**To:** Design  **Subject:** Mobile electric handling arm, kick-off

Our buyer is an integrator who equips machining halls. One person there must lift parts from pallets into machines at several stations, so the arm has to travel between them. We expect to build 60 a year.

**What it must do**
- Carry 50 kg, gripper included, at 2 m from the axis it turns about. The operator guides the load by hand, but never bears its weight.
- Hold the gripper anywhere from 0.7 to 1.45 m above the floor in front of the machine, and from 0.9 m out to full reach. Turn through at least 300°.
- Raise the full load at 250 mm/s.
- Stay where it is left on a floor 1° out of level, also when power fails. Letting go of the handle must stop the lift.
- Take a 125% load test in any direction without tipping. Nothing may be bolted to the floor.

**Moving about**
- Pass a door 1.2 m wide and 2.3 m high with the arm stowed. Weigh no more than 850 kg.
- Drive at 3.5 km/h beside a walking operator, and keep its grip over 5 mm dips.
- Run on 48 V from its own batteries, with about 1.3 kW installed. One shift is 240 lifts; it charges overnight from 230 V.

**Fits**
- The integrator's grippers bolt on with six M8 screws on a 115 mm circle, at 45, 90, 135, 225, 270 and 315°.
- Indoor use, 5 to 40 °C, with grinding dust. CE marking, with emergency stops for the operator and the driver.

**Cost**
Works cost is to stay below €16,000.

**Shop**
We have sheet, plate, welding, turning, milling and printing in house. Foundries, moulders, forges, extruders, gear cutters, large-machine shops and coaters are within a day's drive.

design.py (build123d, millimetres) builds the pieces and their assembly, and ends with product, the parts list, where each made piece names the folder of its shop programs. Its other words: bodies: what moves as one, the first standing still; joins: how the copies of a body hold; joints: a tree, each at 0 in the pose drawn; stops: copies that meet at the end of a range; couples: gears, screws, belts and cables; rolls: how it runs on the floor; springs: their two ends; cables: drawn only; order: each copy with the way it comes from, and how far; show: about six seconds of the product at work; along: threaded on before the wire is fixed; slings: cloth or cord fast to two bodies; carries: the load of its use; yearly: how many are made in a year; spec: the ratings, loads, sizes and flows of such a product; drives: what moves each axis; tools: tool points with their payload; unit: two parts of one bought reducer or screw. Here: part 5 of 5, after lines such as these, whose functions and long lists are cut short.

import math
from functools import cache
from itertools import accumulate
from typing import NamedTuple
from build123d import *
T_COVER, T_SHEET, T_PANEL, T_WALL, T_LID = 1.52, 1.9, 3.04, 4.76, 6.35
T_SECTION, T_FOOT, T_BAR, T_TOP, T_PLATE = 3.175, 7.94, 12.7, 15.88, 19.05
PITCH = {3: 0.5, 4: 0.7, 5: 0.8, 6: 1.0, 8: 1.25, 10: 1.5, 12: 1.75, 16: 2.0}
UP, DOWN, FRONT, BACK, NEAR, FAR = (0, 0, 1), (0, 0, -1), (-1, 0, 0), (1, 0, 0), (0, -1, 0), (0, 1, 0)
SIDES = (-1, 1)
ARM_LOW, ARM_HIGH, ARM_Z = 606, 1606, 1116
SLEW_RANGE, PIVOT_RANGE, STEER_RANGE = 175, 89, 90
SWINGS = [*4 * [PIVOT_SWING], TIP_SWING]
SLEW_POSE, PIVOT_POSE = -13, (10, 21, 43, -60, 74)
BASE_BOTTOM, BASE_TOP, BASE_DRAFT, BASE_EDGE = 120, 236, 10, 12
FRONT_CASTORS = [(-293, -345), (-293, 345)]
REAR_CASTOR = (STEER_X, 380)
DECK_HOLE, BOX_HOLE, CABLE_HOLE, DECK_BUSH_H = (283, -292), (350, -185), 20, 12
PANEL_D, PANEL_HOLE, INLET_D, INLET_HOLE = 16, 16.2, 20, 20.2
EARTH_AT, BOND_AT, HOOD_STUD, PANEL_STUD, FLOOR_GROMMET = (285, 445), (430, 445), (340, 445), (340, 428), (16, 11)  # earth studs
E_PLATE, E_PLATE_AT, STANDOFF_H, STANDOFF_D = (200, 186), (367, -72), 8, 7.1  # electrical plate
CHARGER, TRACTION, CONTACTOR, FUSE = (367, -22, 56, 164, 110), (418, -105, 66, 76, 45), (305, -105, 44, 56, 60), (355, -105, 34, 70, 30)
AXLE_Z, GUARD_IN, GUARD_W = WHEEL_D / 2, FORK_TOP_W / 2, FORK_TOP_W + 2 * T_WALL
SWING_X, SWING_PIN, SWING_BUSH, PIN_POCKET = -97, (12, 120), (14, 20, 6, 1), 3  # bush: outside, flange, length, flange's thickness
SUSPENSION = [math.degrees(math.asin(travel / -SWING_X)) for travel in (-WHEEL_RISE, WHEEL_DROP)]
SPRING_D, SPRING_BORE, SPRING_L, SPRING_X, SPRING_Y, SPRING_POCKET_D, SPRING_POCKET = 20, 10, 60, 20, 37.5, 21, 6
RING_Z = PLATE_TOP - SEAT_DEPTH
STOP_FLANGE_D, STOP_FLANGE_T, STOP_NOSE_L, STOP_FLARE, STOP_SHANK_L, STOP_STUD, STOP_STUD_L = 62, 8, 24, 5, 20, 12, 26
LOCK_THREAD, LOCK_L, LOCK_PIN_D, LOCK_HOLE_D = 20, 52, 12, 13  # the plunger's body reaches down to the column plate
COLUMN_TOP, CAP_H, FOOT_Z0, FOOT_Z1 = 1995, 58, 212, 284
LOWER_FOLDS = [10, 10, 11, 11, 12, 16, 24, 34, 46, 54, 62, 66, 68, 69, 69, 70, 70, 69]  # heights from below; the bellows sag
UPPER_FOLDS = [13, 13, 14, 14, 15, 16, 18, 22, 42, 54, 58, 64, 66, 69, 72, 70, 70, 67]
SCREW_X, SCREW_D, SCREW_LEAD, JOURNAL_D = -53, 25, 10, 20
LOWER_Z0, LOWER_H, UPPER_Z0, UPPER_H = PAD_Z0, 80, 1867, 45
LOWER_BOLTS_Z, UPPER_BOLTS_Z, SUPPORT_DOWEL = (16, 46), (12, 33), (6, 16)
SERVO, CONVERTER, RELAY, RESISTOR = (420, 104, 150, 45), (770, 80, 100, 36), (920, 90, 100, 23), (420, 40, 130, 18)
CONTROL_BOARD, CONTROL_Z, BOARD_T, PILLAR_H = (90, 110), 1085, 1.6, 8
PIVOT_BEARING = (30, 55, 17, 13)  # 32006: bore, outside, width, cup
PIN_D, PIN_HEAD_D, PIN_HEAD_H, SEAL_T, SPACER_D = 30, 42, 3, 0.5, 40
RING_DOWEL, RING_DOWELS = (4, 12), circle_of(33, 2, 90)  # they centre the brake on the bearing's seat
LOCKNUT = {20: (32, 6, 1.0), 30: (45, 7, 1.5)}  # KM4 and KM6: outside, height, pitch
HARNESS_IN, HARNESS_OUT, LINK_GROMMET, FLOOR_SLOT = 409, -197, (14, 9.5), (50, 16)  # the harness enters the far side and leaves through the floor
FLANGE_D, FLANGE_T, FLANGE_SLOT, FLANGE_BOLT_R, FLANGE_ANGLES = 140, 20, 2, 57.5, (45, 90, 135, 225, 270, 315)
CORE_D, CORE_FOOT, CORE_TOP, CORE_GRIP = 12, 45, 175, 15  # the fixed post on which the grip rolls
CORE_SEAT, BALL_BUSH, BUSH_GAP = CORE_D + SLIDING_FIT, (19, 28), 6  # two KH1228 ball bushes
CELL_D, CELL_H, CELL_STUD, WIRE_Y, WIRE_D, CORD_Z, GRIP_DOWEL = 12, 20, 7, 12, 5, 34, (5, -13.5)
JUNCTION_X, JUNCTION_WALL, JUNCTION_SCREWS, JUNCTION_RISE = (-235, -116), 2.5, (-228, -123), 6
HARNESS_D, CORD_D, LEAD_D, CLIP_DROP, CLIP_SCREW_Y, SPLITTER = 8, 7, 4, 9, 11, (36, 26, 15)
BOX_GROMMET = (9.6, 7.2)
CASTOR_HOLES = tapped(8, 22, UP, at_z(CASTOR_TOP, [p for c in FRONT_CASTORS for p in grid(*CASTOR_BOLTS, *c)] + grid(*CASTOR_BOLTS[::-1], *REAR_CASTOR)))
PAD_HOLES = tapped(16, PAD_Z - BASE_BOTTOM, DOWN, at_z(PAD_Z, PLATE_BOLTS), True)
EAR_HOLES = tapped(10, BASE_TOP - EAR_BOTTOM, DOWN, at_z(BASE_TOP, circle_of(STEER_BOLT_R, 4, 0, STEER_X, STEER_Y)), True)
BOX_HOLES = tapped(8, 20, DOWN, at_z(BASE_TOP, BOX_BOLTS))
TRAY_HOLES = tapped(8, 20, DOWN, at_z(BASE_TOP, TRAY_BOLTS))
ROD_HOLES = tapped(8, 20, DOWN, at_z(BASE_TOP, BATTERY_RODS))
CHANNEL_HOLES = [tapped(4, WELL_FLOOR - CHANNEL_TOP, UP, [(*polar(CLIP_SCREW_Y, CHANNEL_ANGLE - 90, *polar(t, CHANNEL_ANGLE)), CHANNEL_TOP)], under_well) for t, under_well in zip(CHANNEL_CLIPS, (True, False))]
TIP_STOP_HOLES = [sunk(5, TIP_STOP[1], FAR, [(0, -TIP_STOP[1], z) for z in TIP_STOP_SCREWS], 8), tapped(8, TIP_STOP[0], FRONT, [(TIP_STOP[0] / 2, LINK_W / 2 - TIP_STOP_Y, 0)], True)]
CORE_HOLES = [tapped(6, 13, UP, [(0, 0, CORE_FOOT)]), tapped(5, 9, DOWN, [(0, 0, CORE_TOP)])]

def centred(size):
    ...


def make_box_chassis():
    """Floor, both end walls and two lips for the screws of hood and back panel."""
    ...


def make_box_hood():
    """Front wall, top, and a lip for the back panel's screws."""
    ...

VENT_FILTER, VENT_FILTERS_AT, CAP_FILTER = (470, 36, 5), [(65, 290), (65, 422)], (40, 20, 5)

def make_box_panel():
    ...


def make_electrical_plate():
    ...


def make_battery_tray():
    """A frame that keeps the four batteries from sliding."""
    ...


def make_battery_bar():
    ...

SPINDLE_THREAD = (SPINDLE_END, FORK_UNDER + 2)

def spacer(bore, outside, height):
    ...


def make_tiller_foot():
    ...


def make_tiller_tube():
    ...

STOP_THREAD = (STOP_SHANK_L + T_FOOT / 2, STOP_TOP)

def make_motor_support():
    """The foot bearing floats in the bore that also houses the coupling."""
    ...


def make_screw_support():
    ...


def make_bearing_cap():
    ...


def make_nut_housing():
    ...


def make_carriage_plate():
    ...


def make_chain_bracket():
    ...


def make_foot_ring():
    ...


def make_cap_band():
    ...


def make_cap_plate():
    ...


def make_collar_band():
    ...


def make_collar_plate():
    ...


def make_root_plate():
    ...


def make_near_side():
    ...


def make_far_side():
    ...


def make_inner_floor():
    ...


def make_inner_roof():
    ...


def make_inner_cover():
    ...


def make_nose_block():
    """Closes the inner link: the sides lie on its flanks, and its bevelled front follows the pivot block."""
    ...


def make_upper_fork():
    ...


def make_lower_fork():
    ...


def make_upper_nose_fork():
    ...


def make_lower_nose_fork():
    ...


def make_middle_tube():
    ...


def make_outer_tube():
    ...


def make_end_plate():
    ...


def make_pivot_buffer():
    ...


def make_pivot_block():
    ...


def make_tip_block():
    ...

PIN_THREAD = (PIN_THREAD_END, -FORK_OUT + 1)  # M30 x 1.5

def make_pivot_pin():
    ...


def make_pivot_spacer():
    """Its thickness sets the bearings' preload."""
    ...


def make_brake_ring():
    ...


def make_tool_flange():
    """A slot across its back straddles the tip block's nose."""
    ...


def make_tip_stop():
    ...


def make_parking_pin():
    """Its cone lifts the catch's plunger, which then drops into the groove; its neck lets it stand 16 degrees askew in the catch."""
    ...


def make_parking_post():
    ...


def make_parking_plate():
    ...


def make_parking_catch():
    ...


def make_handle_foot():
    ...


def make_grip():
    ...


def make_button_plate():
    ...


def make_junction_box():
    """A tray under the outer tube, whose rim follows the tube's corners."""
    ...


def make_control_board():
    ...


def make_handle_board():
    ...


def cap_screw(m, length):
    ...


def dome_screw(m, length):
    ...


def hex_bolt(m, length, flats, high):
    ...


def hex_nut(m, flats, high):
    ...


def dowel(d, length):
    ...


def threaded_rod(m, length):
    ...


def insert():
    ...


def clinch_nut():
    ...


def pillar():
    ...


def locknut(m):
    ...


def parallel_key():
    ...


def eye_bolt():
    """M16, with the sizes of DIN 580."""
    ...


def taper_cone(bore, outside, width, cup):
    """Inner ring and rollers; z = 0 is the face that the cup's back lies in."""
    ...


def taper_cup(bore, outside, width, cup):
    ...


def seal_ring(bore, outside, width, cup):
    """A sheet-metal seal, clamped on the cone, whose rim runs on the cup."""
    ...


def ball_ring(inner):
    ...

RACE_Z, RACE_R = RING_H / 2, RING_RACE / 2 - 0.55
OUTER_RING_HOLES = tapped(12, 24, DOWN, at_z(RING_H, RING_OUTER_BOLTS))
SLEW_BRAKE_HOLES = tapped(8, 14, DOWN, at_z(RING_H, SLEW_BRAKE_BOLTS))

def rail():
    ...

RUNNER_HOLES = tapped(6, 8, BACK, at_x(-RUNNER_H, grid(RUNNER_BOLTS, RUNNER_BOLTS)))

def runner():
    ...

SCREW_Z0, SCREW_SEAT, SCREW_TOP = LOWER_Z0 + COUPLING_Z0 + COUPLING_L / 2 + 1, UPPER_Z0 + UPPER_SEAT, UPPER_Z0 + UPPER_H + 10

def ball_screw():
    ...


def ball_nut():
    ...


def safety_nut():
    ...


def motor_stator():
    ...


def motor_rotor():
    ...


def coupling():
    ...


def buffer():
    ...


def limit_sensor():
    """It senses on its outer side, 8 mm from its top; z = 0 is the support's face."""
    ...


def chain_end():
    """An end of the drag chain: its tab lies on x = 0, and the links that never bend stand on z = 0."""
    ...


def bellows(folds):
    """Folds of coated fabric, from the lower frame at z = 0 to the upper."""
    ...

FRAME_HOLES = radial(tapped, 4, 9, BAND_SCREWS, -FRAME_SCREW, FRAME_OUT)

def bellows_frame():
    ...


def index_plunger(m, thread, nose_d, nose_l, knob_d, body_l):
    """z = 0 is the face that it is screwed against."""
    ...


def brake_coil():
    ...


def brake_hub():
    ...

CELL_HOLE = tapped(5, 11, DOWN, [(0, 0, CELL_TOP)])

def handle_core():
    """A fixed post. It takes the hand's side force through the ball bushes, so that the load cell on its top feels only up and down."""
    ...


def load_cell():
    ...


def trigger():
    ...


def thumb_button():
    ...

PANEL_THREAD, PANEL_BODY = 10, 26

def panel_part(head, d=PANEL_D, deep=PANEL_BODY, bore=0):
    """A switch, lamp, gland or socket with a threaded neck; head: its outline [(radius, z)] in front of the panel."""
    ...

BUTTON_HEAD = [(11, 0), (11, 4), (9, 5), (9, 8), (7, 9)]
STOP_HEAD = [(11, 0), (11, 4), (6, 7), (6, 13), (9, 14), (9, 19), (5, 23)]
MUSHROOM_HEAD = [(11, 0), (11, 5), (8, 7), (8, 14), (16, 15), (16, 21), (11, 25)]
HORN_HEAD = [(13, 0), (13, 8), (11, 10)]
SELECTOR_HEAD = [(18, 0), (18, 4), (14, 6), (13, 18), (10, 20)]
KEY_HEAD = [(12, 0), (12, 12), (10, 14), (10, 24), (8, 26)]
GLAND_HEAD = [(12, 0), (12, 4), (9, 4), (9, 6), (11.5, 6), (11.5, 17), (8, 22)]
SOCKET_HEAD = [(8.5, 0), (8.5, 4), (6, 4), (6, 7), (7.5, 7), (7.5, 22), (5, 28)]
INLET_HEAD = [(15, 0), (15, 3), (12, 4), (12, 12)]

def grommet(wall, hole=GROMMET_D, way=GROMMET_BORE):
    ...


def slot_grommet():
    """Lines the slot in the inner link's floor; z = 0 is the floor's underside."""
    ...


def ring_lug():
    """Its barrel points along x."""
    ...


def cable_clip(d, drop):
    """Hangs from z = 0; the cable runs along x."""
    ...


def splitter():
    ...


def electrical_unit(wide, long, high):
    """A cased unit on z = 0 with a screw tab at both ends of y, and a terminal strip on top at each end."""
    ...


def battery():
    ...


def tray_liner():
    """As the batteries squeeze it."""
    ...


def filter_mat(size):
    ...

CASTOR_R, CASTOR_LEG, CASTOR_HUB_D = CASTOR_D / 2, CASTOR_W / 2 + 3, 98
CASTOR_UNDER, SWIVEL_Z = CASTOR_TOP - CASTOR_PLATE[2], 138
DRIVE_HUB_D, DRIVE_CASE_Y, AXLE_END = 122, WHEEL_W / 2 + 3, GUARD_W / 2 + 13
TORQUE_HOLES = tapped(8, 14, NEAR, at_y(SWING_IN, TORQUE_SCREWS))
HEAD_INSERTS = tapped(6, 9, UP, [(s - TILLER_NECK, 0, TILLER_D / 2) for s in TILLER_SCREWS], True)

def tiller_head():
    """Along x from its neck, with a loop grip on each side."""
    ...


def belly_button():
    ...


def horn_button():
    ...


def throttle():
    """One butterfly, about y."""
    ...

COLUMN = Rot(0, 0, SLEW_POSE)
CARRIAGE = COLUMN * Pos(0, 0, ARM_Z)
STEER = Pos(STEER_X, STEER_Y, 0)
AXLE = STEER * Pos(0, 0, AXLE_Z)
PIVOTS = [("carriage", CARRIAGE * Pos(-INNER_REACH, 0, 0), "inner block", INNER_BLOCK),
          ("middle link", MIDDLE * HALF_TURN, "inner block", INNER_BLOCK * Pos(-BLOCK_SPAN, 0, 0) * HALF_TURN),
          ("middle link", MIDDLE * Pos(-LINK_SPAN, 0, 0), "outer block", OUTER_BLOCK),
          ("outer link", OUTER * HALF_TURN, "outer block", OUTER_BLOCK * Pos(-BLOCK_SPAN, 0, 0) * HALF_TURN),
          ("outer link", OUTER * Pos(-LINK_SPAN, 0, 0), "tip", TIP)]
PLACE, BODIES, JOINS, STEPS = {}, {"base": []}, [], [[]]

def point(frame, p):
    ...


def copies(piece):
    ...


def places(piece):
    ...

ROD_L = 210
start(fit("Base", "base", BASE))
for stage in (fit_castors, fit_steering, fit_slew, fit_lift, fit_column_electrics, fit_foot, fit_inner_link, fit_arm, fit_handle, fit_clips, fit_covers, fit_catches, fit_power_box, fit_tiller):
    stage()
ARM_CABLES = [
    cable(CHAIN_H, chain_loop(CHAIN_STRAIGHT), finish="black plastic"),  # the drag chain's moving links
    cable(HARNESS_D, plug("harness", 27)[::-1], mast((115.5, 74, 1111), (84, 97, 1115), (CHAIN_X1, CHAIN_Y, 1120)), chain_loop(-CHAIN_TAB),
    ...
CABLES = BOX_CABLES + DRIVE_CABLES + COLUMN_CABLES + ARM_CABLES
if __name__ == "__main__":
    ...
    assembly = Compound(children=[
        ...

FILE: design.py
        *[place * piece for piece in [dowel(*SUPPORT_DOWEL)] for place in places("Dowel 6x16")],  # Dowel 6x16
        *[place * piece for piece in [rail()] for place in places("Rail")],  # Rail
        *[place * piece for piece in [cap_screw(6, 25)] for place in places("Screw M6x25")],  # Screw M6x25
        *[place * piece for piece in [runner()] for place in places("Runner block")],  # Runner block
        PLACE["Ball screw-1"] * ball_screw(),  # Ball screw-1
        PLACE["Ball nut-1"] * ball_nut(),  # Ball nut-1
        PLACE["Safety nut-1"] * safety_nut(),  # Safety nut-1
        PLACE["Nut housing-1"] * make_nut_housing(),  # Nut housing-1
        *[place * piece for piece in [cap_screw(6, 30)] for place in places("Screw M6x30")],  # Screw M6x30
        PLACE["Screw support-1"] * make_screw_support(),  # Screw support-1
        *[place * piece for piece in [ball_ring(True)] for place in places("Thrust inner ring")],  # Thrust inner ring
        *[place * piece for piece in [ball_ring(False)] for place in places("Thrust outer ring")],  # Thrust outer ring
        PLACE["Bearing cap-1"] * make_bearing_cap(),  # Bearing cap-1
        *[place * piece for piece in [cap_screw(5, 12)] for place in places("Screw M5x12")],  # Screw M5x12
        PLACE["Locknut KM4-1"] * locknut(20),  # Locknut KM4-1
        PLACE["Foot inner ring-1"] * ball_ring(True),  # Foot inner ring-1
        PLACE["Foot outer ring-1"] * ball_ring(False),  # Foot outer ring-1
        PLACE["Coupling-1"] * coupling(),  # Coupling-1
        PLACE["Motor support-1"] * make_motor_support(),  # Motor support-1
        PLACE["Motor stator-1"] * motor_stator(),  # Motor stator-1
        PLACE["Motor rotor-1"] * motor_rotor(),  # Motor rotor-1
        *[place * piece for piece in [cap_screw(5, 20)] for place in places("Screw M5x20")],  # Screw M5x20
        *[place * piece for piece in [buffer()] for place in places("Buffer")],  # Buffer
        *[place * piece for piece in [limit_sensor()] for place in places("Limit sensor")],  # Limit sensor
        *[place * piece for piece in [cap_screw(3, 12)] for place in places("Screw M3x12")],  # Screw M3x12
        *[place * piece for piece in [cap_screw(8, 50)] for place in places("Screw M8x50")],  # Screw M8x50
        PLACE["Carriage plate-1"] * make_carriage_plate(),  # Carriage plate-1
        *[place * piece for piece in [cap_screw(6, 16)] for place in places("Screw M6x16")],  # Screw M6x16
        *[place * piece for piece in [cap_screw(8, 25)] for place in places("Screw M8x25")],  # Screw M8x25
        *[place * piece for piece in [dowel(8, 32)] for place in places("Dowel 8x32")],  # Dowel 8x32
        PLACE["Chain bracket-1"] * make_chain_bracket(),  # Chain bracket-1
        *[place * piece for piece in [cap_screw(5, 10)] for place in places("Screw M5x10")],  # Screw M5x10
        *[place * piece for piece in [chain_end()] for place in places("Chain end")],  # Chain end
        *[place * piece for piece in [cap_screw(4, 6)] for place in places("Screw M4x6")],  # Screw M4x6
        *[place * piece for piece in [cap_screw(4, 12)] for place in places("Screw M4x12")],  # Screw M4x12
        PLACE["Servo drive-1"] * electrical_unit(*SERVO[1:]),  # Servo drive-1
        *[place * piece for piece in [cap_screw(4, 8)] for place in places("Screw M4x8")],  # Screw M4x8
        PLACE["Converter-1"] * electrical_unit(*CONVERTER[1:]),  # Converter-1
        PLACE["Safety relay-1"] * electrical_unit(*RELAY[1:]),  # Safety relay-1
        PLACE["Braking resistor-1"] * electrical_unit(*RESISTOR[1:]),  # Braking resistor-1
        *[place * piece for piece in [grommet(T_WALL)] for place in places("Large grommet")],  # Large grommet
        *[place * piece for piece in [pillar()] for place in places("Board pillar")],  # Board pillar
        PLACE["Control board-1"] * make_control_board(),  # Control board-1
        *[place * piece for piece in [cap_screw(3, 6)] for place in places("Screw M3x6")],  # Screw M3x6
        PLACE["Foot ring-1"] * make_foot_ring(),  # Foot ring-1
        *[place * piece for piece in [dome_screw(4, 10)] for place in places("Button screw M4x10")],  # Button screw M4x10
        PLACE["Selector switch-1"] * panel_part(SELECTOR_HEAD),  # Selector switch-1
        *[place * piece for piece in [hex_nut(PANEL_D, 19, 4)] for place in places("Panel nut")],  # Panel nut

        PLACE["Start button-1"] * panel_part(BUTTON_HEAD),  # Start button-1
        PLACE["Stop button-1"] * panel_part(BUTTON_HEAD),  # Stop button-1
        PLACE["Slew lock-1"] * index_plunger(LOCK_THREAD, LOCK_L, LOCK_PIN_D, 1, 32, 42),  # Slew lock-1
        *[place * piece for piece in [bellows_frame()] for place in places("Bellows frame")],  # Bellows frame
        PLACE["Lower bellows-1"] * bellows(LOWER_FOLDS),  # Lower bellows-1
        PLACE["Root plate-1"] * make_root_plate(),  # Root plate-1
        PLACE["Inner floor-1"] * make_inner_floor(),  # Inner floor-1
        PLACE["Inner roof-1"] * make_inner_roof(),  # Inner roof-1
        PLACE["Nose block-1"] * make_nose_block(),  # Nose block-1
        PLACE["Near side-1"] * make_near_side(),  # Near side-1
        PLACE["Far side-1"] * make_far_side(),  # Far side-1
        *[place * piece for piece in [dome_screw(5, 12)] for place in places("Button screw M5x12")],  # Button screw M5x12
        PLACE["Upper nose fork-1"] * make_upper_nose_fork(),  # Upper nose fork-1
        PLACE["Lower nose fork-1"] * make_lower_nose_fork(),  # Lower nose fork-1
        *[place * piece for piece in [grommet(T_WALL, *LINK_GROMMET)] for place in places("Link grommet")],  # Link grommet
        PLACE["Slot grommet-1"] * slot_grommet(),  # Slot grommet-1
        PLACE["Inner cover-1"] * make_inner_cover(),  # Inner cover-1
        *[place * piece for piece in [dome_screw(5, 8)] for place in places("Button screw M5x8")],  # Button screw M5x8
        *[place * piece for piece in [make_pivot_block()] for place in places("Pivot block")],  # Pivot block
        *[place * piece for piece in [make_pivot_buffer()] for place in places("Pivot buffer")],  # Pivot buffer
        *[place * piece for piece in [dowel(*RING_DOWEL)] for place in places("Dowel 4x12")],  # Dowel 4x12
        *[place * piece for piece in [dowel(8, 28)] for place in places("Dowel 8x28")],  # Dowel 8x28
        *[place * piece for piece in [make_pivot_pin()] for place in places("Pivot pin")],  # Pivot pin
        *[place * piece for piece in [seal_ring(*PIVOT_BEARING)] for place in places("Seal ring")],  # Seal ring
        *[place * piece for piece in [taper_cone(*PIVOT_BEARING)] for place in places("Pivot cone")],  # Pivot cone
        *[place * piece for piece in [taper_cup(*PIVOT_BEARING)] for place in places("Pivot cup")],  # Pivot cup
        *[place * piece for piece in [make_pivot_spacer()] for place in places("Pivot spacer")],  # Pivot spacer
        *[place * piece for piece in [parallel_key()] for place in places("Parallel key")],  # Parallel key
        *[place * piece for piece in [make_brake_ring()] for place in places("Brake ring")],  # Brake ring
        *[place * piece for piece in [brake_coil()] for place in places("Brake coil")],  # Brake coil
        *[place * piece for piece in [brake_hub()] for place in places("Brake hub")],  # Brake hub
        *[place * piece for piece in [cap_screw(4, 45)] for place in places("Screw M4x45")],  # Screw M4x45
        PLACE["Middle tube-1"] * make_middle_tube(),  # Middle tube-1
        *[place * piece for piece in [make_end_plate()] for place in places("End plate")],  # End plate
        *[place * piece for piece in [make_upper_fork()] for place in places("Upper fork")],  # Upper fork
        *[place * piece for piece in [make_lower_fork()] for place in places("Lower fork")],  # Lower fork
        PLACE["Outer tube-1"] * make_outer_tube(),  # Outer tube-1
        PLACE["Tip block-1"] * make_tip_block(),  # Tip block-1
        PLACE["Tool flange-1"] * make_tool_flange(),  # Tool flange-1
        PLACE["Screw M6x20-1"] * cap_screw(6, 20),  # Screw M6x20-1
        PLACE["Tip stop-1"] * make_tip_stop(),  # Tip stop-1
        *[place * piece for piece in [hex_nut(8, 13, 6.8)] for place in places("Nut M8")],  # Nut M8
        PLACE["Bolt M8x80-1"] * hex_bolt(8, 80, 13, 5.3),  # Bolt M8x80-1
        PLACE["Handle foot-1"] * make_handle_foot(),  # Handle foot-1
        PLACE["Dowel 5x20-1"] * dowel(5, 20),  # Dowel 5x20-1
        PLACE["Handle core-1"] * handle_core(),  # Handle core-1
        PLACE["Cord socket-1"] * panel_part(SOCKET_HEAD, 12, 8),  # Cord socket-1
        PLACE["Load cell-1"] * load_cell(),  # Load cell-1
        PLACE["Grip-1"] * make_grip(),  # Grip-1
        PLACE["Screw M5x16-1"] * cap_screw(5, 16),  # Screw M5x16-1
        *[place * piece for piece in [spacer(CORE_D + 0.01, *BALL_BUSH)] for place in places("Ball bush")],  # Ball bush
        PLACE["Presence switch-1"] * trigger(),  # Presence switch-1
        PLACE["Brake button-1"] * thumb_button(),  # Brake button-1
        PLACE["Button plate-1"] * make_button_plate(),  # Button plate-1
        PLACE["Emergency stop-1"] * panel_part(STOP_HEAD),  # Emergency stop-1
        PLACE["Junction box-1"] * make_junction_box(),  # Junction box-1
        PLACE["Box grommet-1"] * grommet(JUNCTION_WALL, *BOX_GROMMET),  # Box grommet-1
        *[place * piece for piece in [insert()] for place in places("Insert")],  # Insert
        PLACE["Handle board-1"] * make_handle_board(),  # Handle board-1
        *[place * piece for piece in [cap_screw(4, 20)] for place in places("Screw M4x20")],  # Screw M4x20
        *[place * piece for piece in [cable_clip(HARNESS_D, CLIP_DROP)] for place in places("Cable clip")],  # Cable clip
        *[place * piece for piece in [splitter()] for place in places("Splitter")],  # Splitter
        PLACE["Collar plate-1"] * make_collar_plate(),  # Collar plate-1
        PLACE["Collar band-1"] * make_collar_band(),  # Collar band-1
        *[place * piece for piece in [dome_screw(6, 12)] for place in places("Button screw M6x12")],  # Button screw M6x12
        PLACE["Upper bellows-1"] * bellows(UPPER_FOLDS),  # Upper bellows-1
        PLACE["Cap plate-1"] * make_cap_plate(),  # Cap plate-1
        PLACE["Cap band-1"] * make_cap_band(),  # Cap band-1
        PLACE["Cap filter-1"] * filter_mat(CAP_FILTER),  # Cap filter-1
        PLACE["Lifting eye-1"] * eye_bolt(),  # Lifting eye-1
        PLACE["Parking plate-1"] * make_parking_plate(),  # Parking plate-1
        PLACE["Parking post-1"] * make_parking_post(),  # Parking post-1
        *[place * piece for piece in [make_parking_pin()] for place in places("Parking pin")],  # Parking pin
        PLACE["Screw M8x70-1"] * cap_screw(8, 70),  # Screw M8x70-1
        *[place * piece for piece in [cap_screw(8, 16)] for place in places("Screw M8x16")],  # Screw M8x16
        *[place * piece for piece in [make_parking_catch()] for place in places("Parking catch")],  # Parking catch
        *[place * piece for piece in [index_plunger(10, 20, 5, 5, 26, 28)] for place in places("Catch plunger")],  # Catch plunger
        PLACE["Box chassis-1"] * make_box_chassis(),  # Box chassis-1
        *[place * piece for piece in [spacer(4, STANDOFF_D, STANDOFF_H)] for place in places("Standoff")],  # Standoff
        *[place * piece for piece in [clinch_nut()] for place in places("Clinch nut")],  # Clinch nut
        PLACE["Gland-1"] * panel_part(GLAND_HEAD, deep=8, bore=10.5),  # Gland-1
        PLACE["Charge lamp-1"] * panel_part(BUTTON_HEAD, deep=16),  # Charge lamp-1
        PLACE["Mains inlet-1"] * panel_part(INLET_HEAD, INLET_D, 20),  # Mains inlet-1
        PLACE["Inlet nut-1"] * hex_nut(INLET_D, 24, 4),  # Inlet nut-1
        PLACE["Floor grommet-1"] * grommet(T_SHEET, *FLOOR_GROMMET),  # Floor grommet-1
        *[place * piece for piece in [dome_screw(5, 10)] for place in places("Button screw M5x10")],  # Button screw M5x10
        *[place * piece for piece in [ring_lug()] for place in places("Earth lug")],  # Earth lug
        *[place * piece for piece in [hex_nut(5, 8, 4.7)] for place in places("Nut M5")],  # Nut M5
        *[place * piece for piece in [cap_screw(8, 20)] for place in places("Screw M8x20")],  # Screw M8x20
        PLACE["Battery tray-1"] * make_battery_tray(),  # Battery tray-1
        PLACE["Tray liner-1"] * tray_liner(),  # Tray liner-1
        PLACE["Electrical plate-1"] * make_electrical_plate(),  # Electrical plate-1
        *[place * piece for piece in [cap_screw(4, 10)] for place in places("Screw M4x10")],  # Screw M4x10
        PLACE["Charger-1"] * electrical_unit(*CHARGER[2:]),  # Charger-1
        PLACE["Traction controller-1"] * electrical_unit(*TRACTION[2:]),  # Traction controller-1
        PLACE["Contactor-1"] * electrical_unit(*CONTACTOR[2:]),  # Contactor-1
        PLACE["Fuse holder-1"] * electrical_unit(*FUSE[2:]),  # Fuse holder-1
        *[place * piece for piece in [battery()] for place in places("Battery")],  # Battery
        *[place * piece for piece in [threaded_rod(8, ROD_L)] for place in places("Battery rod")],  # Battery rod
        PLACE["Battery bar-1"] * make_battery_bar(),  # Battery bar-1
        PLACE["Box hood-1"] * make_box_hood(),  # Box hood-1
        PLACE["Key switch-1"] * panel_part(KEY_HEAD, deep=16),  # Key switch-1
        PLACE["Box panel-1"] * make_box_panel(),  # Box panel-1
        *[place * piece for piece in [filter_mat(VENT_FILTER)] for place in places("Vent filter")],  # Vent filter
        PLACE["Driver stop-1"] * panel_part(MUSHROOM_HEAD),  # Driver stop-1
        PLACE["Horn-1"] * panel_part(HORN_HEAD, deep=16),  # Horn-1
        PLACE["Tiller foot-1"] * make_tiller_foot(),  # Tiller foot-1
        PLACE["Tiller tube-1"] * make_tiller_tube(),  # Tiller tube-1
        PLACE["Tiller bush-1"] * spacer(8, 1.05 * CABLE_HOLE, T_FOOT),  # Tiller bush-1
        PLACE["Tiller head-1"] * tiller_head(),  # Tiller head-1
        PLACE["Belly button-1"] * belly_button(),  # Belly button-1
        PLACE["Horn button-1"] * horn_button(),  # Horn button-1
        *[place * piece for piece in [throttle()] for place in places("Throttle")],  # Throttle
        *[place * piece for piece in [cap_screw(6, 55)] for place in places("Screw M6x55")],  # Screw M6x55
    ])

BLACK, NAVY, BLUE, GREY = "#121316 paint", "#151b29 paint", "#2247bd paint", "#aeb0b4 paint"
S235, S355, DC01, ALU = "mild steel S235", "structural steel S355", "steel DC01", "aluminium 6061-T6"


def thread(male, d, pitch, a, b):
    return {"male": male, "d": d, "pitch": pitch, "from": a, "to": b}


def on_axis(male, d, z0, z1, pitch=0):
    return thread(male, d, pitch or PITCH[d], (0, 0, z0), (0, 0, z1))


def threads_of(*rows):
    return [thread(False, row.d, row.pitch, p, tuple(Vector(p) + Vector(row.way) * row.depth)) for row in rows for p in row.at]


def made(material, finish, *names, **more):
    return {name: {"folder": name.lower().replace(" ", "_"), "material": material, "finish": finish, **more} for name in names}


def bought(what, finish, material, grams, *threads, **more):
    return {"bought": what, "finish": finish, "material": material, "grams": grams, **({"threads": list(threads)} if threads else {}), **more}


def standard(prefix, norm, finish):
    return {piece: {"bought": f"{norm} {piece.split()[-1]}", "finish": finish} for piece in {name.rpartition("-")[0] for name in PLACE} if piece.startswith(prefix)}


NECK = on_axis(True, PANEL_D, 0, -PANEL_THREAD, 1.5)
FIXED_CASTOR, SWIVEL_CASTOR = "fixed castor 125 x 50, polyurethane, 600 kg", "swivel castor 125 x 50 with foot brake, polyurethane, 600 kg"
WHEEL_DRIVE = "wheel drive: gear motor 48 V 400 W, 25:1, Hall sensors, spring-applied brake, wheel 150 x 50"
BELLOWS = "bellows of coated fabric, 18 folds, with two end frames"
TILLER_HEAD = "tiller head 48 V with butterfly throttle, belly switch, horn button and two M6 inserts"
SLEWING_RING, BALL_SCREW = "slewing bearing, four-point, 160 x 300 x 40, sealed", "ball screw 25 x 10 with flanged nut and safety nut, ends machined"
MOTOR, BRAKE = "servo motor 48 V 750 W, 2.4 N m, multiturn encoder, 5 N m spring-applied brake", "spring-applied multi-disc brake 24 V 10 W, 40 N m"
SLEW_BRAKE = "spring-applied hollow-shaft disc brake 24 V 20 W, 60 N m"
PIVOT_ROLLERS, STEER_ROLLERS = "tapered roller bearing 32006 X", "tapered roller bearing 32007 X"
THRUST_BALLS, FOOT_BALLS = "angular contact ball bearing 7204 B 2RS", "deep-groove ball bearing 20 x 47 x 14, sealed"

PIECES = {
    **made("cast steel", BLACK, "Base", threads=threads_of(CASTOR_HOLES, PAD_HOLES, EAR_HOLES, BOX_HOLES, TRAY_HOLES, ROD_HOLES, *CHANNEL_HOLES)),
    **made(S355, BLACK, "Turntable", "Mast", "Rail pad", "Top plate", "Carriage plate", "Tiller foot"),
    **made(S355, "#6d7078 paint", "Column plate"),
    **made(S355, NAVY, "Root plate", "Near side", "Far side", "Inner floor", "Inner roof", "Nose block", "Upper nose fork", "Lower nose fork", "Middle tube", "Outer tube", "Upper fork", "Lower fork"),
    **made(DC01, NAVY, "Inner cover"),
    **made(DC01, BLUE, "Foot ring", "Cap band", "Cap plate"),
    **made(DC01, BLACK, "Collar band", "Collar plate", "Box chassis", "Box hood", "Box panel"),
    **made(S235, BLACK, "Tiller tube", "Parking plate"),
    **made(S235, GREY, "Near cheek", "Far cheek", "Fork top", "Guard stay"),
    **made(DC01, GREY, "Front skirt", "Rear skirt"),
    **made(S235, "zinc steel", "Near swing arm", "Far swing arm", "Bearing cap", "Chain bracket", "Battery bar", "Battery tray", "Electrical plate"),
    **made("steel C45", "zinc steel", "Steering flange"),
    **made("steel C45", "blackened steel", "Steering spacer", "Steering sleeve", "Axle collar", "Pivot spacer", "Parking post"),
    **made("alloy steel 42CrMo4", "blackened steel", "Steering spindle", threads=[on_axis(True, PIN_D, *SPINDLE_THREAD, 1.5)]),
    **made("alloy steel 42CrMo4", "blackened steel", "Pivot pin", threads=[on_axis(True, PIN_D, *PIN_THREAD, 1.5)]),
    **made(ALU, "aluminium", "Motor support", "Screw support", "Nut housing", "Pivot block", "Tip block", "Tool flange", "Brake ring"),
    **made(ALU, "aluminium", "Tip stop", threads=threads_of(TIP_STOP_HOLES[1])),
    **made(ALU, BLACK, "Handle foot", "Parking catch"),
    **made("brass C360", "brass", "Parking pin"),
    **made("stainless steel 304", "stainless steel", "Button plate"),
    **made("rubber NBR", "black rubber", "Pivot buffer"),  # 90 Shore A
    **made("PA12", "black plastic", "Grip", "Junction box"),
    **made("FR4", "green", "Control board", "Handle board"),
    **made(S355, NAVY, "End plate"),
    **made("alloy steel 42CrMo4", "blackened steel", "Stop lug", threads=[on_axis(True, STOP_STUD, *STOP_THREAD)]),
    **made(S355, "zinc steel", "Stop washer"),
    # Every screw is set with medium thread locker, except the earth studs and those in plastics and boards.
    **standard("Screw M", "ISO4762", "zinc steel"),
    **standard("Button screw M", "ISO7380", "zinc steel"),
    **{f"Dowel {d}x{long}": bought(f"hardened dowel pin ISO 8734 {d} m6 x {long}", "steel", "bearing steel 100Cr6", round(0.00616 * d * d * long, 1))
       for d, long in (RING_DOWEL, (5, 20), SUPPORT_DOWEL, (8, 16), (8, 28), (8, 32), (16, 40))},
    "Dowel 12x120": bought("precision shaft 12 h6 x 120, hardened and ground, ends chamfered 0.3", "steel", "hardened shaft steel", 106.4),
    **standard("Bolt M", "ISO4017", "zinc steel"),
    **standard("Nut M", "ISO4032", "zinc steel"),
    "Washer M16": {"bought": "ISO7089 M16"},
    "Axle nut": {"bought": "ISO4035 M16", "finish": "blackened steel"},
    "Stop nut": {"bought": f"ISO7040 M{STOP_STUD}", "finish": "zinc steel"},
    "Battery rod": {"bought": f"ROD M8x{ROD_L}"},
    "Standoff": {"bought": "STANDOFF M4x8"},
    "Clinch nut": {"bought": "CLINCH M4"},
    "Insert": {"bought": "INSERT M3x4"},
    "Handle core": bought("precision guide shaft 12 h6 x 130, hardened and ground, ends tapped M6 and M5", "steel", "hardened shaft steel", 110, *threads_of(*CORE_HOLES)),
    "Ball bush": bought("linear ball bush KH1228, 12 x 19 x 28", "steel", "steel", 19),
    "Foot inner ring": bought(FOOT_BALLS, "steel", "bearing steel 100Cr6", 48),
    "Foot outer ring": bought(FOOT_BALLS, "steel", "bearing steel 100Cr6", 58),
    "Thrust inner ring": bought(THRUST_BALLS, "steel", "bearing steel 100Cr6", 50),
    "Thrust outer ring": bought(THRUST_BALLS, "steel", "bearing steel 100Cr6", 60),
    "Pivot cone": bought(PIVOT_ROLLERS, "steel", "bearing steel 100Cr6", 115),
    "Pivot cup": bought(PIVOT_ROLLERS, "steel", "bearing steel 100Cr6", 55),
    "Steering cone": bought(STEER_ROLLERS, "steel", "bearing steel 100Cr6", 150),
    "Steering cup": bought(STEER_ROLLERS, "steel", "bearing steel 100Cr6", 72),
    "Seal ring": bought("sheet-metal seal ring for 32006 X", "blackened steel", "steel", 9),
    "Steering seal": bought("sheet-metal seal ring for 32007 X", "blackened steel", "steel", 11),
    "Swing bush": bought("flanged plain bearing 12 x 14 x 6, self-lubricating", "dark grey plastic", "PA6-GF30", 1),
    "Wheel spring": bought("die spring ISO 10243 20 x 89, medium load: 22 N/mm, free length 89", "blue paint", "spring steel", 62),
    "Tray liner": bought("self-adhesive foam tape 4 x 5, 1 m", "black rubber", "foam", 3),
    "Vent filter": bought("filter mat 470 x 36 x 5, self-extinguishing, with adhesive edge", "dark grey plastic", "fabric", 4),
    "Cap filter": bought("filter mat 40 x 20 x 5, self-extinguishing, with adhesive edge", "dark grey plastic", "fabric", 0.2),
    "Locknut KM6": bought("locknut KM6, M30 x 1.5, self-locking", "steel", "steel", 43, on_axis(False, 30, 0, LOCKNUT[30][1], LOCKNUT[30][2])),
    "Locknut KM4": bought("locknut KM4, M20 x 1, self-locking", "steel", "steel", 19, on_axis(False, 20, 0, LOCKNUT[20][1], LOCKNUT[20][2])),
    "Parallel key": bought("parallel key DIN 6885 A 8 x 7 x 40", "steel", "steel C45", 17),
    "Lifting eye": bought("high-strength eye bolt M16, grade 8, working load 4 t upright and 1 t at any angle", "zinc steel", "steel", 280, on_axis(True, 16, 0, -27)),
    "Inner ring": bought(SLEWING_RING, "steel", "steel", 4900),
    "Outer ring": bought(SLEWING_RING, "steel", "steel", 7700, *threads_of(OUTER_RING_HOLES)),
    "Slew brake coil": bought(SLEW_BRAKE, "zinc steel", "steel", 2500, *threads_of(SLEW_BRAKE_HOLES)),
    "Slew brake hub": bought(SLEW_BRAKE, "steel", "steel", 1400),
    "Stop sleeve": bought("polyurethane sleeve 20 x 45 x 16, 90 Shore A", "black rubber", "TPU", 24),
    "Slew lock": bought("long index plunger M20 x 1.5, hardened pin 12 x 12, with rest position", "black plastic", "steel", 220, on_axis(True, LOCK_THREAD, 0, -LOCK_L, 1.5)),
    "Catch plunger": bought("index plunger M10, hardened pin 5 x 5", "black plastic", "steel", 30, on_axis(True, 10, 0, -20)),
    "Rail": bought("profile rail size 25, 1360 long", "steel", "steel", 4400),
    "Runner block": bought("linear ball bearing block size 25, with wipers", "steel", "steel", 510, *threads_of(RUNNER_HOLES)),
    "Ball screw": bought(BALL_SCREW, "steel", "steel", 4900, on_axis(True, 20, UPPER_Z0 + UPPER_H - 1, SCREW_TOP, 1.0)),
    "Ball nut": bought(BALL_SCREW, "steel", "steel", 450),
    "Safety nut": bought(BALL_SCREW, "brass", "phosphor bronze", 220),
    "Motor stator": bought(MOTOR, "black paint", "aluminium", 2700),
    "Motor rotor": bought(MOTOR, "steel", "steel", 900),
    "Coupling": bought("clamp coupling 40 x 50, bores 19 and 15 with keyways", "aluminium", "aluminium", 150),
    "Buffer": bought("polyurethane buffer 16 x 10 with M5 stud", "black rubber", "TPU", 6, on_axis(True, 5, 0, -8)),
    "Limit sensor": bought("inductive limit sensor 24 V, opener, senses 5 mm sideways", "#e0a010 plastic", "PBT", 15),
    "Chain end": bought("end links of a drag chain 24 x 15, radius 48", "black plastic", "PA6-GF30", 16),
    "Lower bellows": bought(BELLOWS, "#17181a plastic", "fabric", 2000),
    "Upper bellows": bought(BELLOWS, "#17181a plastic", "fabric", 2000),
    "Bellows frame": bought(BELLOWS, "#17181a plastic", "PVC", 230, *threads_of(*FRAME_HOLES)),
    "Brake coil": bought(BRAKE, "chrome", "steel", 620),
    "Brake hub": bought(BRAKE, "steel", "steel", 140),
    "Castor fork": bought(FIXED_CASTOR, "zinc steel", "steel", 720),
    "Castor hub": bought(FIXED_CASTOR, "#55575c plastic", "aluminium", 650),
    "Castor tyre": bought(FIXED_CASTOR, "#a8861c plastic", "polyurethane", 260),
    "Swivel plate": bought(SWIVEL_CASTOR, "zinc steel", "steel", 650),
    "Swivel fork": bought(SWIVEL_CASTOR, "zinc steel", "steel", 640),
    "Swivel hub": bought(SWIVEL_CASTOR, "#55575c plastic", "aluminium", 650),
    "Swivel tyre": bought(SWIVEL_CASTOR, "#a8861c plastic", "polyurethane", 260),
    "Wheel drive": bought(WHEEL_DRIVE, "dark grey paint", "steel", 4600, *threads_of(TORQUE_HOLES), *(thread(True, 16, 2.0, (0, s * GUARD_W / 2, 0), (0, s * AXLE_END, 0)) for s in SIDES)),
    "Drive hub": bought(WHEEL_DRIVE, "steel", "cast iron", 2600),
    "Drive tyre": bought(WHEEL_DRIVE, "#4a3520 plastic", "polyurethane", 340),
    "Tiller head": bought(TILLER_HEAD, "#1c1c1e plastic", "PA6-GF30", 1300, *threads_of(HEAD_INSERTS)),
    "Belly button": bought(TILLER_HEAD, "#a8200f plastic", "PA6-GF30", 70),
    "Horn button": bought(TILLER_HEAD, "#e8701a plastic", "PA6-GF30", 15),
    "Throttle": bought(TILLER_HEAD, "#d8400f plastic", "PA6-GF30", 40),
    "Battery": bought("sealed lead battery 12 V 18 Ah", "dark grey plastic", "ABS", 5600),
    "Charger": bought("battery charger 230 V to 48 V 5 A, with mains fuse and a drive interlock contact that opens on mains", "aluminium", "aluminium", 1300),
    "Traction controller": bought("traction controller 48 V 30 A, with key input, precharge, contactor, brake and horn outputs, and cut-off at 42 V", "dark grey plastic", "aluminium", 450),
    "Contactor": bought("main contactor 48 V 80 A, coil 48 V", "black plastic", "PBT", 380),
    "Fuse holder": bought("fuse holder with one input and three ways: 32 A, 10 A and 5 A fuses", "black plastic", "PBT", 120),
    "Servo drive": bought("servo drive 48 V 20 A, current limit 22.5 A fixed by a resistor, torque monitor, limit inputs, safe torque off, brake output", "dark grey plastic", "aluminium", 800),
    "Converter": bought("DC converter 48 V to 24 V 120 W, with input fuse", "aluminium", "aluminium", 380),
    "Safety relay": bought("safety relay 24 V with two-channel stop and enabling inputs, and delayed outputs", "#e6c619 plastic", "PA6", 200),
    "Braking resistor": bought("braking resistor 5 ohm 100 W in aluminium case", "aluminium", "aluminium", 220),
    "Splitter": bought("branch box with terminal block and cord grips, two brake outlets", "light grey plastic", "PBT", 35),
    "Load cell": bought("load cell 500 N, safe to 1000 N, 350 ohm bridge, 12 x 20, M5", "stainless steel", "stainless steel", 15, on_axis(True, 5, CORE_TOP - CELL_STUD, CORE_TOP), *threads_of(CELL_HOLE)),
    "Presence switch": bought("lever switch 24 V with changeover contact, snap-in", "dark grey plastic", "PA6", 10),
    "Brake button": bought("push button 24 V, 10 mm, snap-in", "light grey plastic", "PA6", 4),
    "Emergency stop": bought("emergency stop button 16 mm, two openers", "red plastic", "PA6", 18, NECK),
    "Driver stop": bought("emergency stop button 16 mm with 32 mm mushroom, latching, opener 48 V 5 A", "red plastic", "PA6", 30, NECK),
    "Horn": bought("panel buzzer 16 mm 48 V", "black plastic", "PA6", 15, NECK),
    "Start button": bought("push button 16 mm 24 V, lit green", "green plastic", "PA6", 12, NECK),
    "Stop button": bought("push button 16 mm 24 V, lit red", "red plastic", "PA6", 12, NECK),
    "Selector switch": bought("rotary selector switch 16 mm 24 V", "black plastic", "PA6", 25, NECK),
    "Key switch": bought("key switch 16 mm 48 V 5 A", "chrome", "zinc", 45, NECK),
    "Charge lamp": bought("indicator lamp 16 mm 48 V, amber", "#b89a3a plastic", "PC", 10, NECK),
    "Mains inlet": bought("mains inlet socket 230 V 10 A, three poles, 20 mm", "black plastic", "PA6", 25, on_axis(True, INLET_D, 0, -PANEL_THREAD, 1.5)),
    "Gland": bought("cable gland M16 x 1.5, nickel-plated", "chrome", "brass", 28, on_axis(True, PANEL_D, 0, -8, 1.5)),
    "Cord socket": bought("socket M12, 12 poles, keyed, with the cord's plug", "black plastic", "brass", 22, on_axis(True, 12, 0, -8, 1.0)),
    "Panel nut": bought("panel nut M16 x 1.5", "chrome", "brass", 4, on_axis(False, PANEL_D, 0, 4, 1.5)),
    "Inlet nut": bought("panel nut M20 x 1.5", "black plastic", "PA6", 2, on_axis(False, INLET_D, 0, 4, 1.5)),
    "Large grommet": bought("grommet for a 25 mm hole in a 5 mm wall", "black rubber", "rubber EPDM", 3),
    "Skirt grommet": bought("grommet for a 25 mm hole in 1.5 mm sheet", "black rubber", "rubber EPDM", 2),
    "Floor grommet": bought("grommet for a 16 mm hole in 2 mm sheet", "black rubber", "rubber EPDM", 1),
    "Link grommet": bought("grommet for a 14 mm hole in a 5 mm wall", "black rubber", "rubber EPDM", 1),
    "Box grommet": bought("grommet for a 9.6 mm hole in a 2.5 mm wall", "black rubber", "rubber EPDM", 0.3),
    "Slot grommet": bought("oval grommet for a 50 x 16 slot in a 5 mm wall", "black rubber", "rubber EPDM", 3),
    "Deck bush": bought("rubber cable bush 9 x 20", "black rubber", "rubber EPDM", 4),
    "Tiller bush": bought("rubber cable bush 8 x 20", "black rubber", "rubber EPDM", 2),
    "Earth lug": bought("toothed ring terminal M5 for the earth wire", "zinc steel", "copper", 1.2),
    "Board pillar": bought("hexagon pillar M3 x 8, male and female", "brass", "brass", 2, on_axis(True, 3, 0, -5), on_axis(False, 3, 2, PILLAR_H)),
    "Cable clip": bought("cable clip for 8 mm", "black plastic", "PA6", 2),
    "Supply clip": bought("cable clip for 10 mm", "black plastic", "PA6", 2),
}


def hinge(name, on, moves, frame, axis=UP, swing=None, pose=0, **more):
    return {"name": name, "type": "hinge", "on": on, "moves": moves, "at": tuple(frame.position), "axis": axis, **({"range": [end - pose for end in swing]} if swing else {}), **more}


PIVOT_NAMES = ["pivot 1", "pivot 2", "pivot 3", "pivot 4", "tip swivel"]
CHAIN = ["carriage", "inner block", "middle link", "outer block", "outer link", "tip"]
LIFT_RANGE = [ARM_LOW - ARM_Z, ARM_HIGH - ARM_Z]
# The drive's current limit holds the motor to 2.7 N m: less 710 N of carriage and arm, that lifts 83 kg at the flange, and the machine tips at 116 kg.
MOTOR_TORQUE, MOTOR_PEAK, SCREW_EFFICIENCY, PAYLOAD = 2.4, 2.7, 0.9, 50
NEWTONS_PER_NM = 2 * math.pi * SCREW_EFFICIENCY * 1000 / SCREW_LEAD

product = {
    "name": "Mobile electric handling arm",
    "yearly": 60,
    "pieces": PIECES,
    "bodies": BODIES,
    "joins": JOINS,
    "joints": [
        hinge("slew", "base", "column", COLUMN * Pos(0, 0, RING_Z + RACE_Z), UP, centred(2 * SLEW_RANGE), SLEW_POSE, after={"lift": 200}, holds_by=["Slew brake coil-1", "Slew brake hub-1"]),
        {"name": "lift", "type": "slide", "on": "column", "moves": "carriage", "at": point(CARRIAGE, (SCREW_X, 0, 0)), "axis": UP, "range": LIFT_RANGE},
        hinge("lift screw", "column", "screw", COLUMN * Pos(SCREW_X, 0, SCREW_SEAT)),
        # Each pin has its whole range; where both pins of a block fold the same way, a parking pin or the column may end the fold before 178 degrees
        *(hinge(name, on, moves, pivot[1], UP, swing, pose, holds_by=[coil, hub])
          for name, on, moves, pivot, swing, pose, coil, hub in zip(PIVOT_NAMES, CHAIN, CHAIN[1:], PIVOTS, SWINGS, PIVOT_POSE, copies("Brake coil"), copies("Brake hub"))),
        hinge("steering", "base", "steering", STEER * Pos(0, 0, BASE_TOP), UP, centred(2 * STEER_RANGE)),
        hinge("suspension", "steering", "swing arms", AXLE * Pos(SWING_X, 0, 0), FAR, SUSPENSION),  # the wheel drops only over a dip, or when the machine is hoisted
        hinge("drive wheel", "swing arms", "drive wheel", AXLE, FAR),
        *(hinge(f"{name} wheel", "base", f"{name} wheel", Pos(*at, CASTOR_R), FAR) for name, at in zip(("near", "far"), FRONT_CASTORS)),
        hinge("rear castor", "base", "rear castor", Pos(*REAR_CASTOR, SWIVEL_Z)),
        hinge("rear wheel", "rear castor", "rear wheel", PLACE["Swivel hub-1"], FAR),
    ],
    "stops": [
        *({"joint": "slew", "at": s * SLEW_RANGE - SLEW_POSE, "between": ["Stop lug-1", "Dowel 16x40-1"]} for s in SIDES),
        *({"joint": "lift", "at": at, "between": ["Carriage plate-1", buffer_]} for at, buffer_ in zip(LIFT_RANGE, ("Buffer-1", "Buffer-3"))),
        *({"joint": name, "at": end - pose, "between": [f"Pivot buffer-{2 * k + n}", f"Dowel 8x28-{k + 1}"]}
          for k, (name, swing, pose) in enumerate(zip(PIVOT_NAMES, SWINGS, PIVOT_POSE)) for n, end in enumerate(swing, 1)),
        *({"joint": "steering", "at": s * STEER_RANGE, "between": ["Dowel 8x16-1", "Steering flange-1"]} for s in SIDES),
        *({"joint": "suspension", "at": at, "between": ["Axle collar-1", "Near cheek-1"]} for at in SUSPENSION),
    ],
    "springs": [{"copy": name, "from": ["steering", point(PLACE[name], (0, 0, SPRING_L))], "to": ["swing arms", point(PLACE[name], (0, 0, 0))]} for name in copies("Wheel spring")],
    "couples": [{"follows": "lift screw", "drive": "lift", "ratio": -360 / SCREW_LEAD, "between": ["Ball screw-1", "Ball nut-1"], "unit": True}],
    "drives": [
        {"joint": "lift", "by": ["Motor stator-1", "Motor rotor-1"], "rated": round(MOTOR_TORQUE * NEWTONS_PER_NM), "peak": round(MOTOR_PEAK * NEWTONS_PER_NM), "speed": 300, "brake": True},
        {"joint": "drive wheel", "by": ["Wheel drive-1", "Drive hub-1"], "rated": 25, "peak": 75, "speed": 850, "brake": True},
    ],
    "tools": [{"on": "Tool flange-1", "at": point(PLACE["Tool flange-1"], (0, 0, FLANGE_T)), "payload_kg": PAYLOAD}],
    "rolls": {"along": FRONT, "wheels": [["drive wheel", "Drive tyre-1"], ["near wheel", "Castor tyre-1"], ["far wheel", "Castor tyre-2"], ["rear wheel", "Swivel tyre-1"]], "driven_by": "drive wheel"},
    # The bellows fold like an accordion and never come taut
    "slings": [["Lower bellows-1", "column", "carriage"], ["Upper bellows-1", "column", "carriage"]],
    # Rails
    #   230 V, 2 A: mains inlet to the charger, and its earth to a stud on the chassis; a second stud earths hood and back panel.
    #   The charger gives 48 V 5 A through its own 10 A fuse to the batteries, and lights the charge lamp.
    #   48 V, 32 A: four batteries, main fuse and contactor to the traction controller (6 mm2), and on (2 x 4 mm2) to the servo drive and the converter.
    #   48 V, 5 A: third fuse, key switch, the driver's stop and the charger's interlock, in series, to the contactor's coil and the traction controller's key input.
    #   From that input the controller precharges both drives and then pulls the coil in; it lets go below 42 V. The stop, or a plugged-in charger, drops the contactor.
    #   24 V, 5 A: converter on the mast to the safety relay and the control board; through its 4 A fuse to the six brakes and the handle board.
    #   5 V: a regulator on each board.
    # Loads and inputs
    #   Lift motor, 20 A and 22.5 A at most, and its brake: servo drive, orange cable. Its encoder: servo drive, grey cable. Braking resistor: servo drive.
    #   The drive's torque monitor goes to the control board, which ends a lift above 63 kg, and a descent as soon as the arm bears on something.
    #   Wheel motor, 10 A and 30 A peak, its Hall sensors and its brake: traction controller, cable through the gland and the deck. It ramps at 0.3 m/s2, which the arm's brakes hold.
    #   Throttle, belly switch and horn button: cable through tiller and spindle to the wheel drive's terminals and cord grip, and on in its cable to the traction controller, which sounds the horn.
    #   Five pivot brakes, 0.42 A each, and the slew brake, 0.83 A: springs apply them. The control board's transistor frees them, and only while the safety relay is up;
    #   it reaches the pivots through the harness, two branch boxes and the handle board, and the slew brake by a lead through the turntable.
    #   Load cell and brake button: the handle's socket and cord to the handle board, then RS-485 in the harness to the control board, which commands the servo drive by RS-485.
    #   Presence switch: its closer and its opener are wired through both boards to the safety relay. Letting go stops the lift, closes its brake and cuts its torque, whatever the controllers do.
    #   Limit sensors: one cable each to the control board, and straight on to the servo drive's limit inputs; past them it only creeps outward.
    #   Selector, start and stop buttons: one cable each to the control board.
    #   Emergency stop on the arm: two openers through harness and control board to the safety relay. It cuts the servo drive's torque and, by two cores of the
    #   column's cable, the traction controller's enable; all eight brakes then close.
    "cables": CABLES,
    "order": STEPS[0],
    "carries": [{"on": ["Tool flange-1"], "newtons": round(PAYLOAD * 9.81)}],
    "show": [
        {"move": {"drive wheel": -230}, "seconds": 1.2},
        {"move": {"lift": -300, "slew": 30, "pivot 3": -25, "pivot 4": 40, "tip swivel": -70}, "seconds": 1.6},
        {"move": {"lift": 250}, "seconds": 1.6},
        {"move": {"slew": 70, "pivot 1": 35, "pivot 2": 30, "pivot 3": -95, "pivot 4": 5, "tip swivel": -120}, "seconds": 1.5},
        {"move": {"lift": 0, "slew": 0, "pivot 1": 0, "pivot 2": 0, "pivot 3": 0, "pivot 4": 0, "tip swivel": 0, "steering": -25}, "seconds": 1.6},
    ],
    "spec": {"grams": 749000, "size": [None, None, COLUMN_TOP + 62], "volts": 48, "watts": 1300},
}
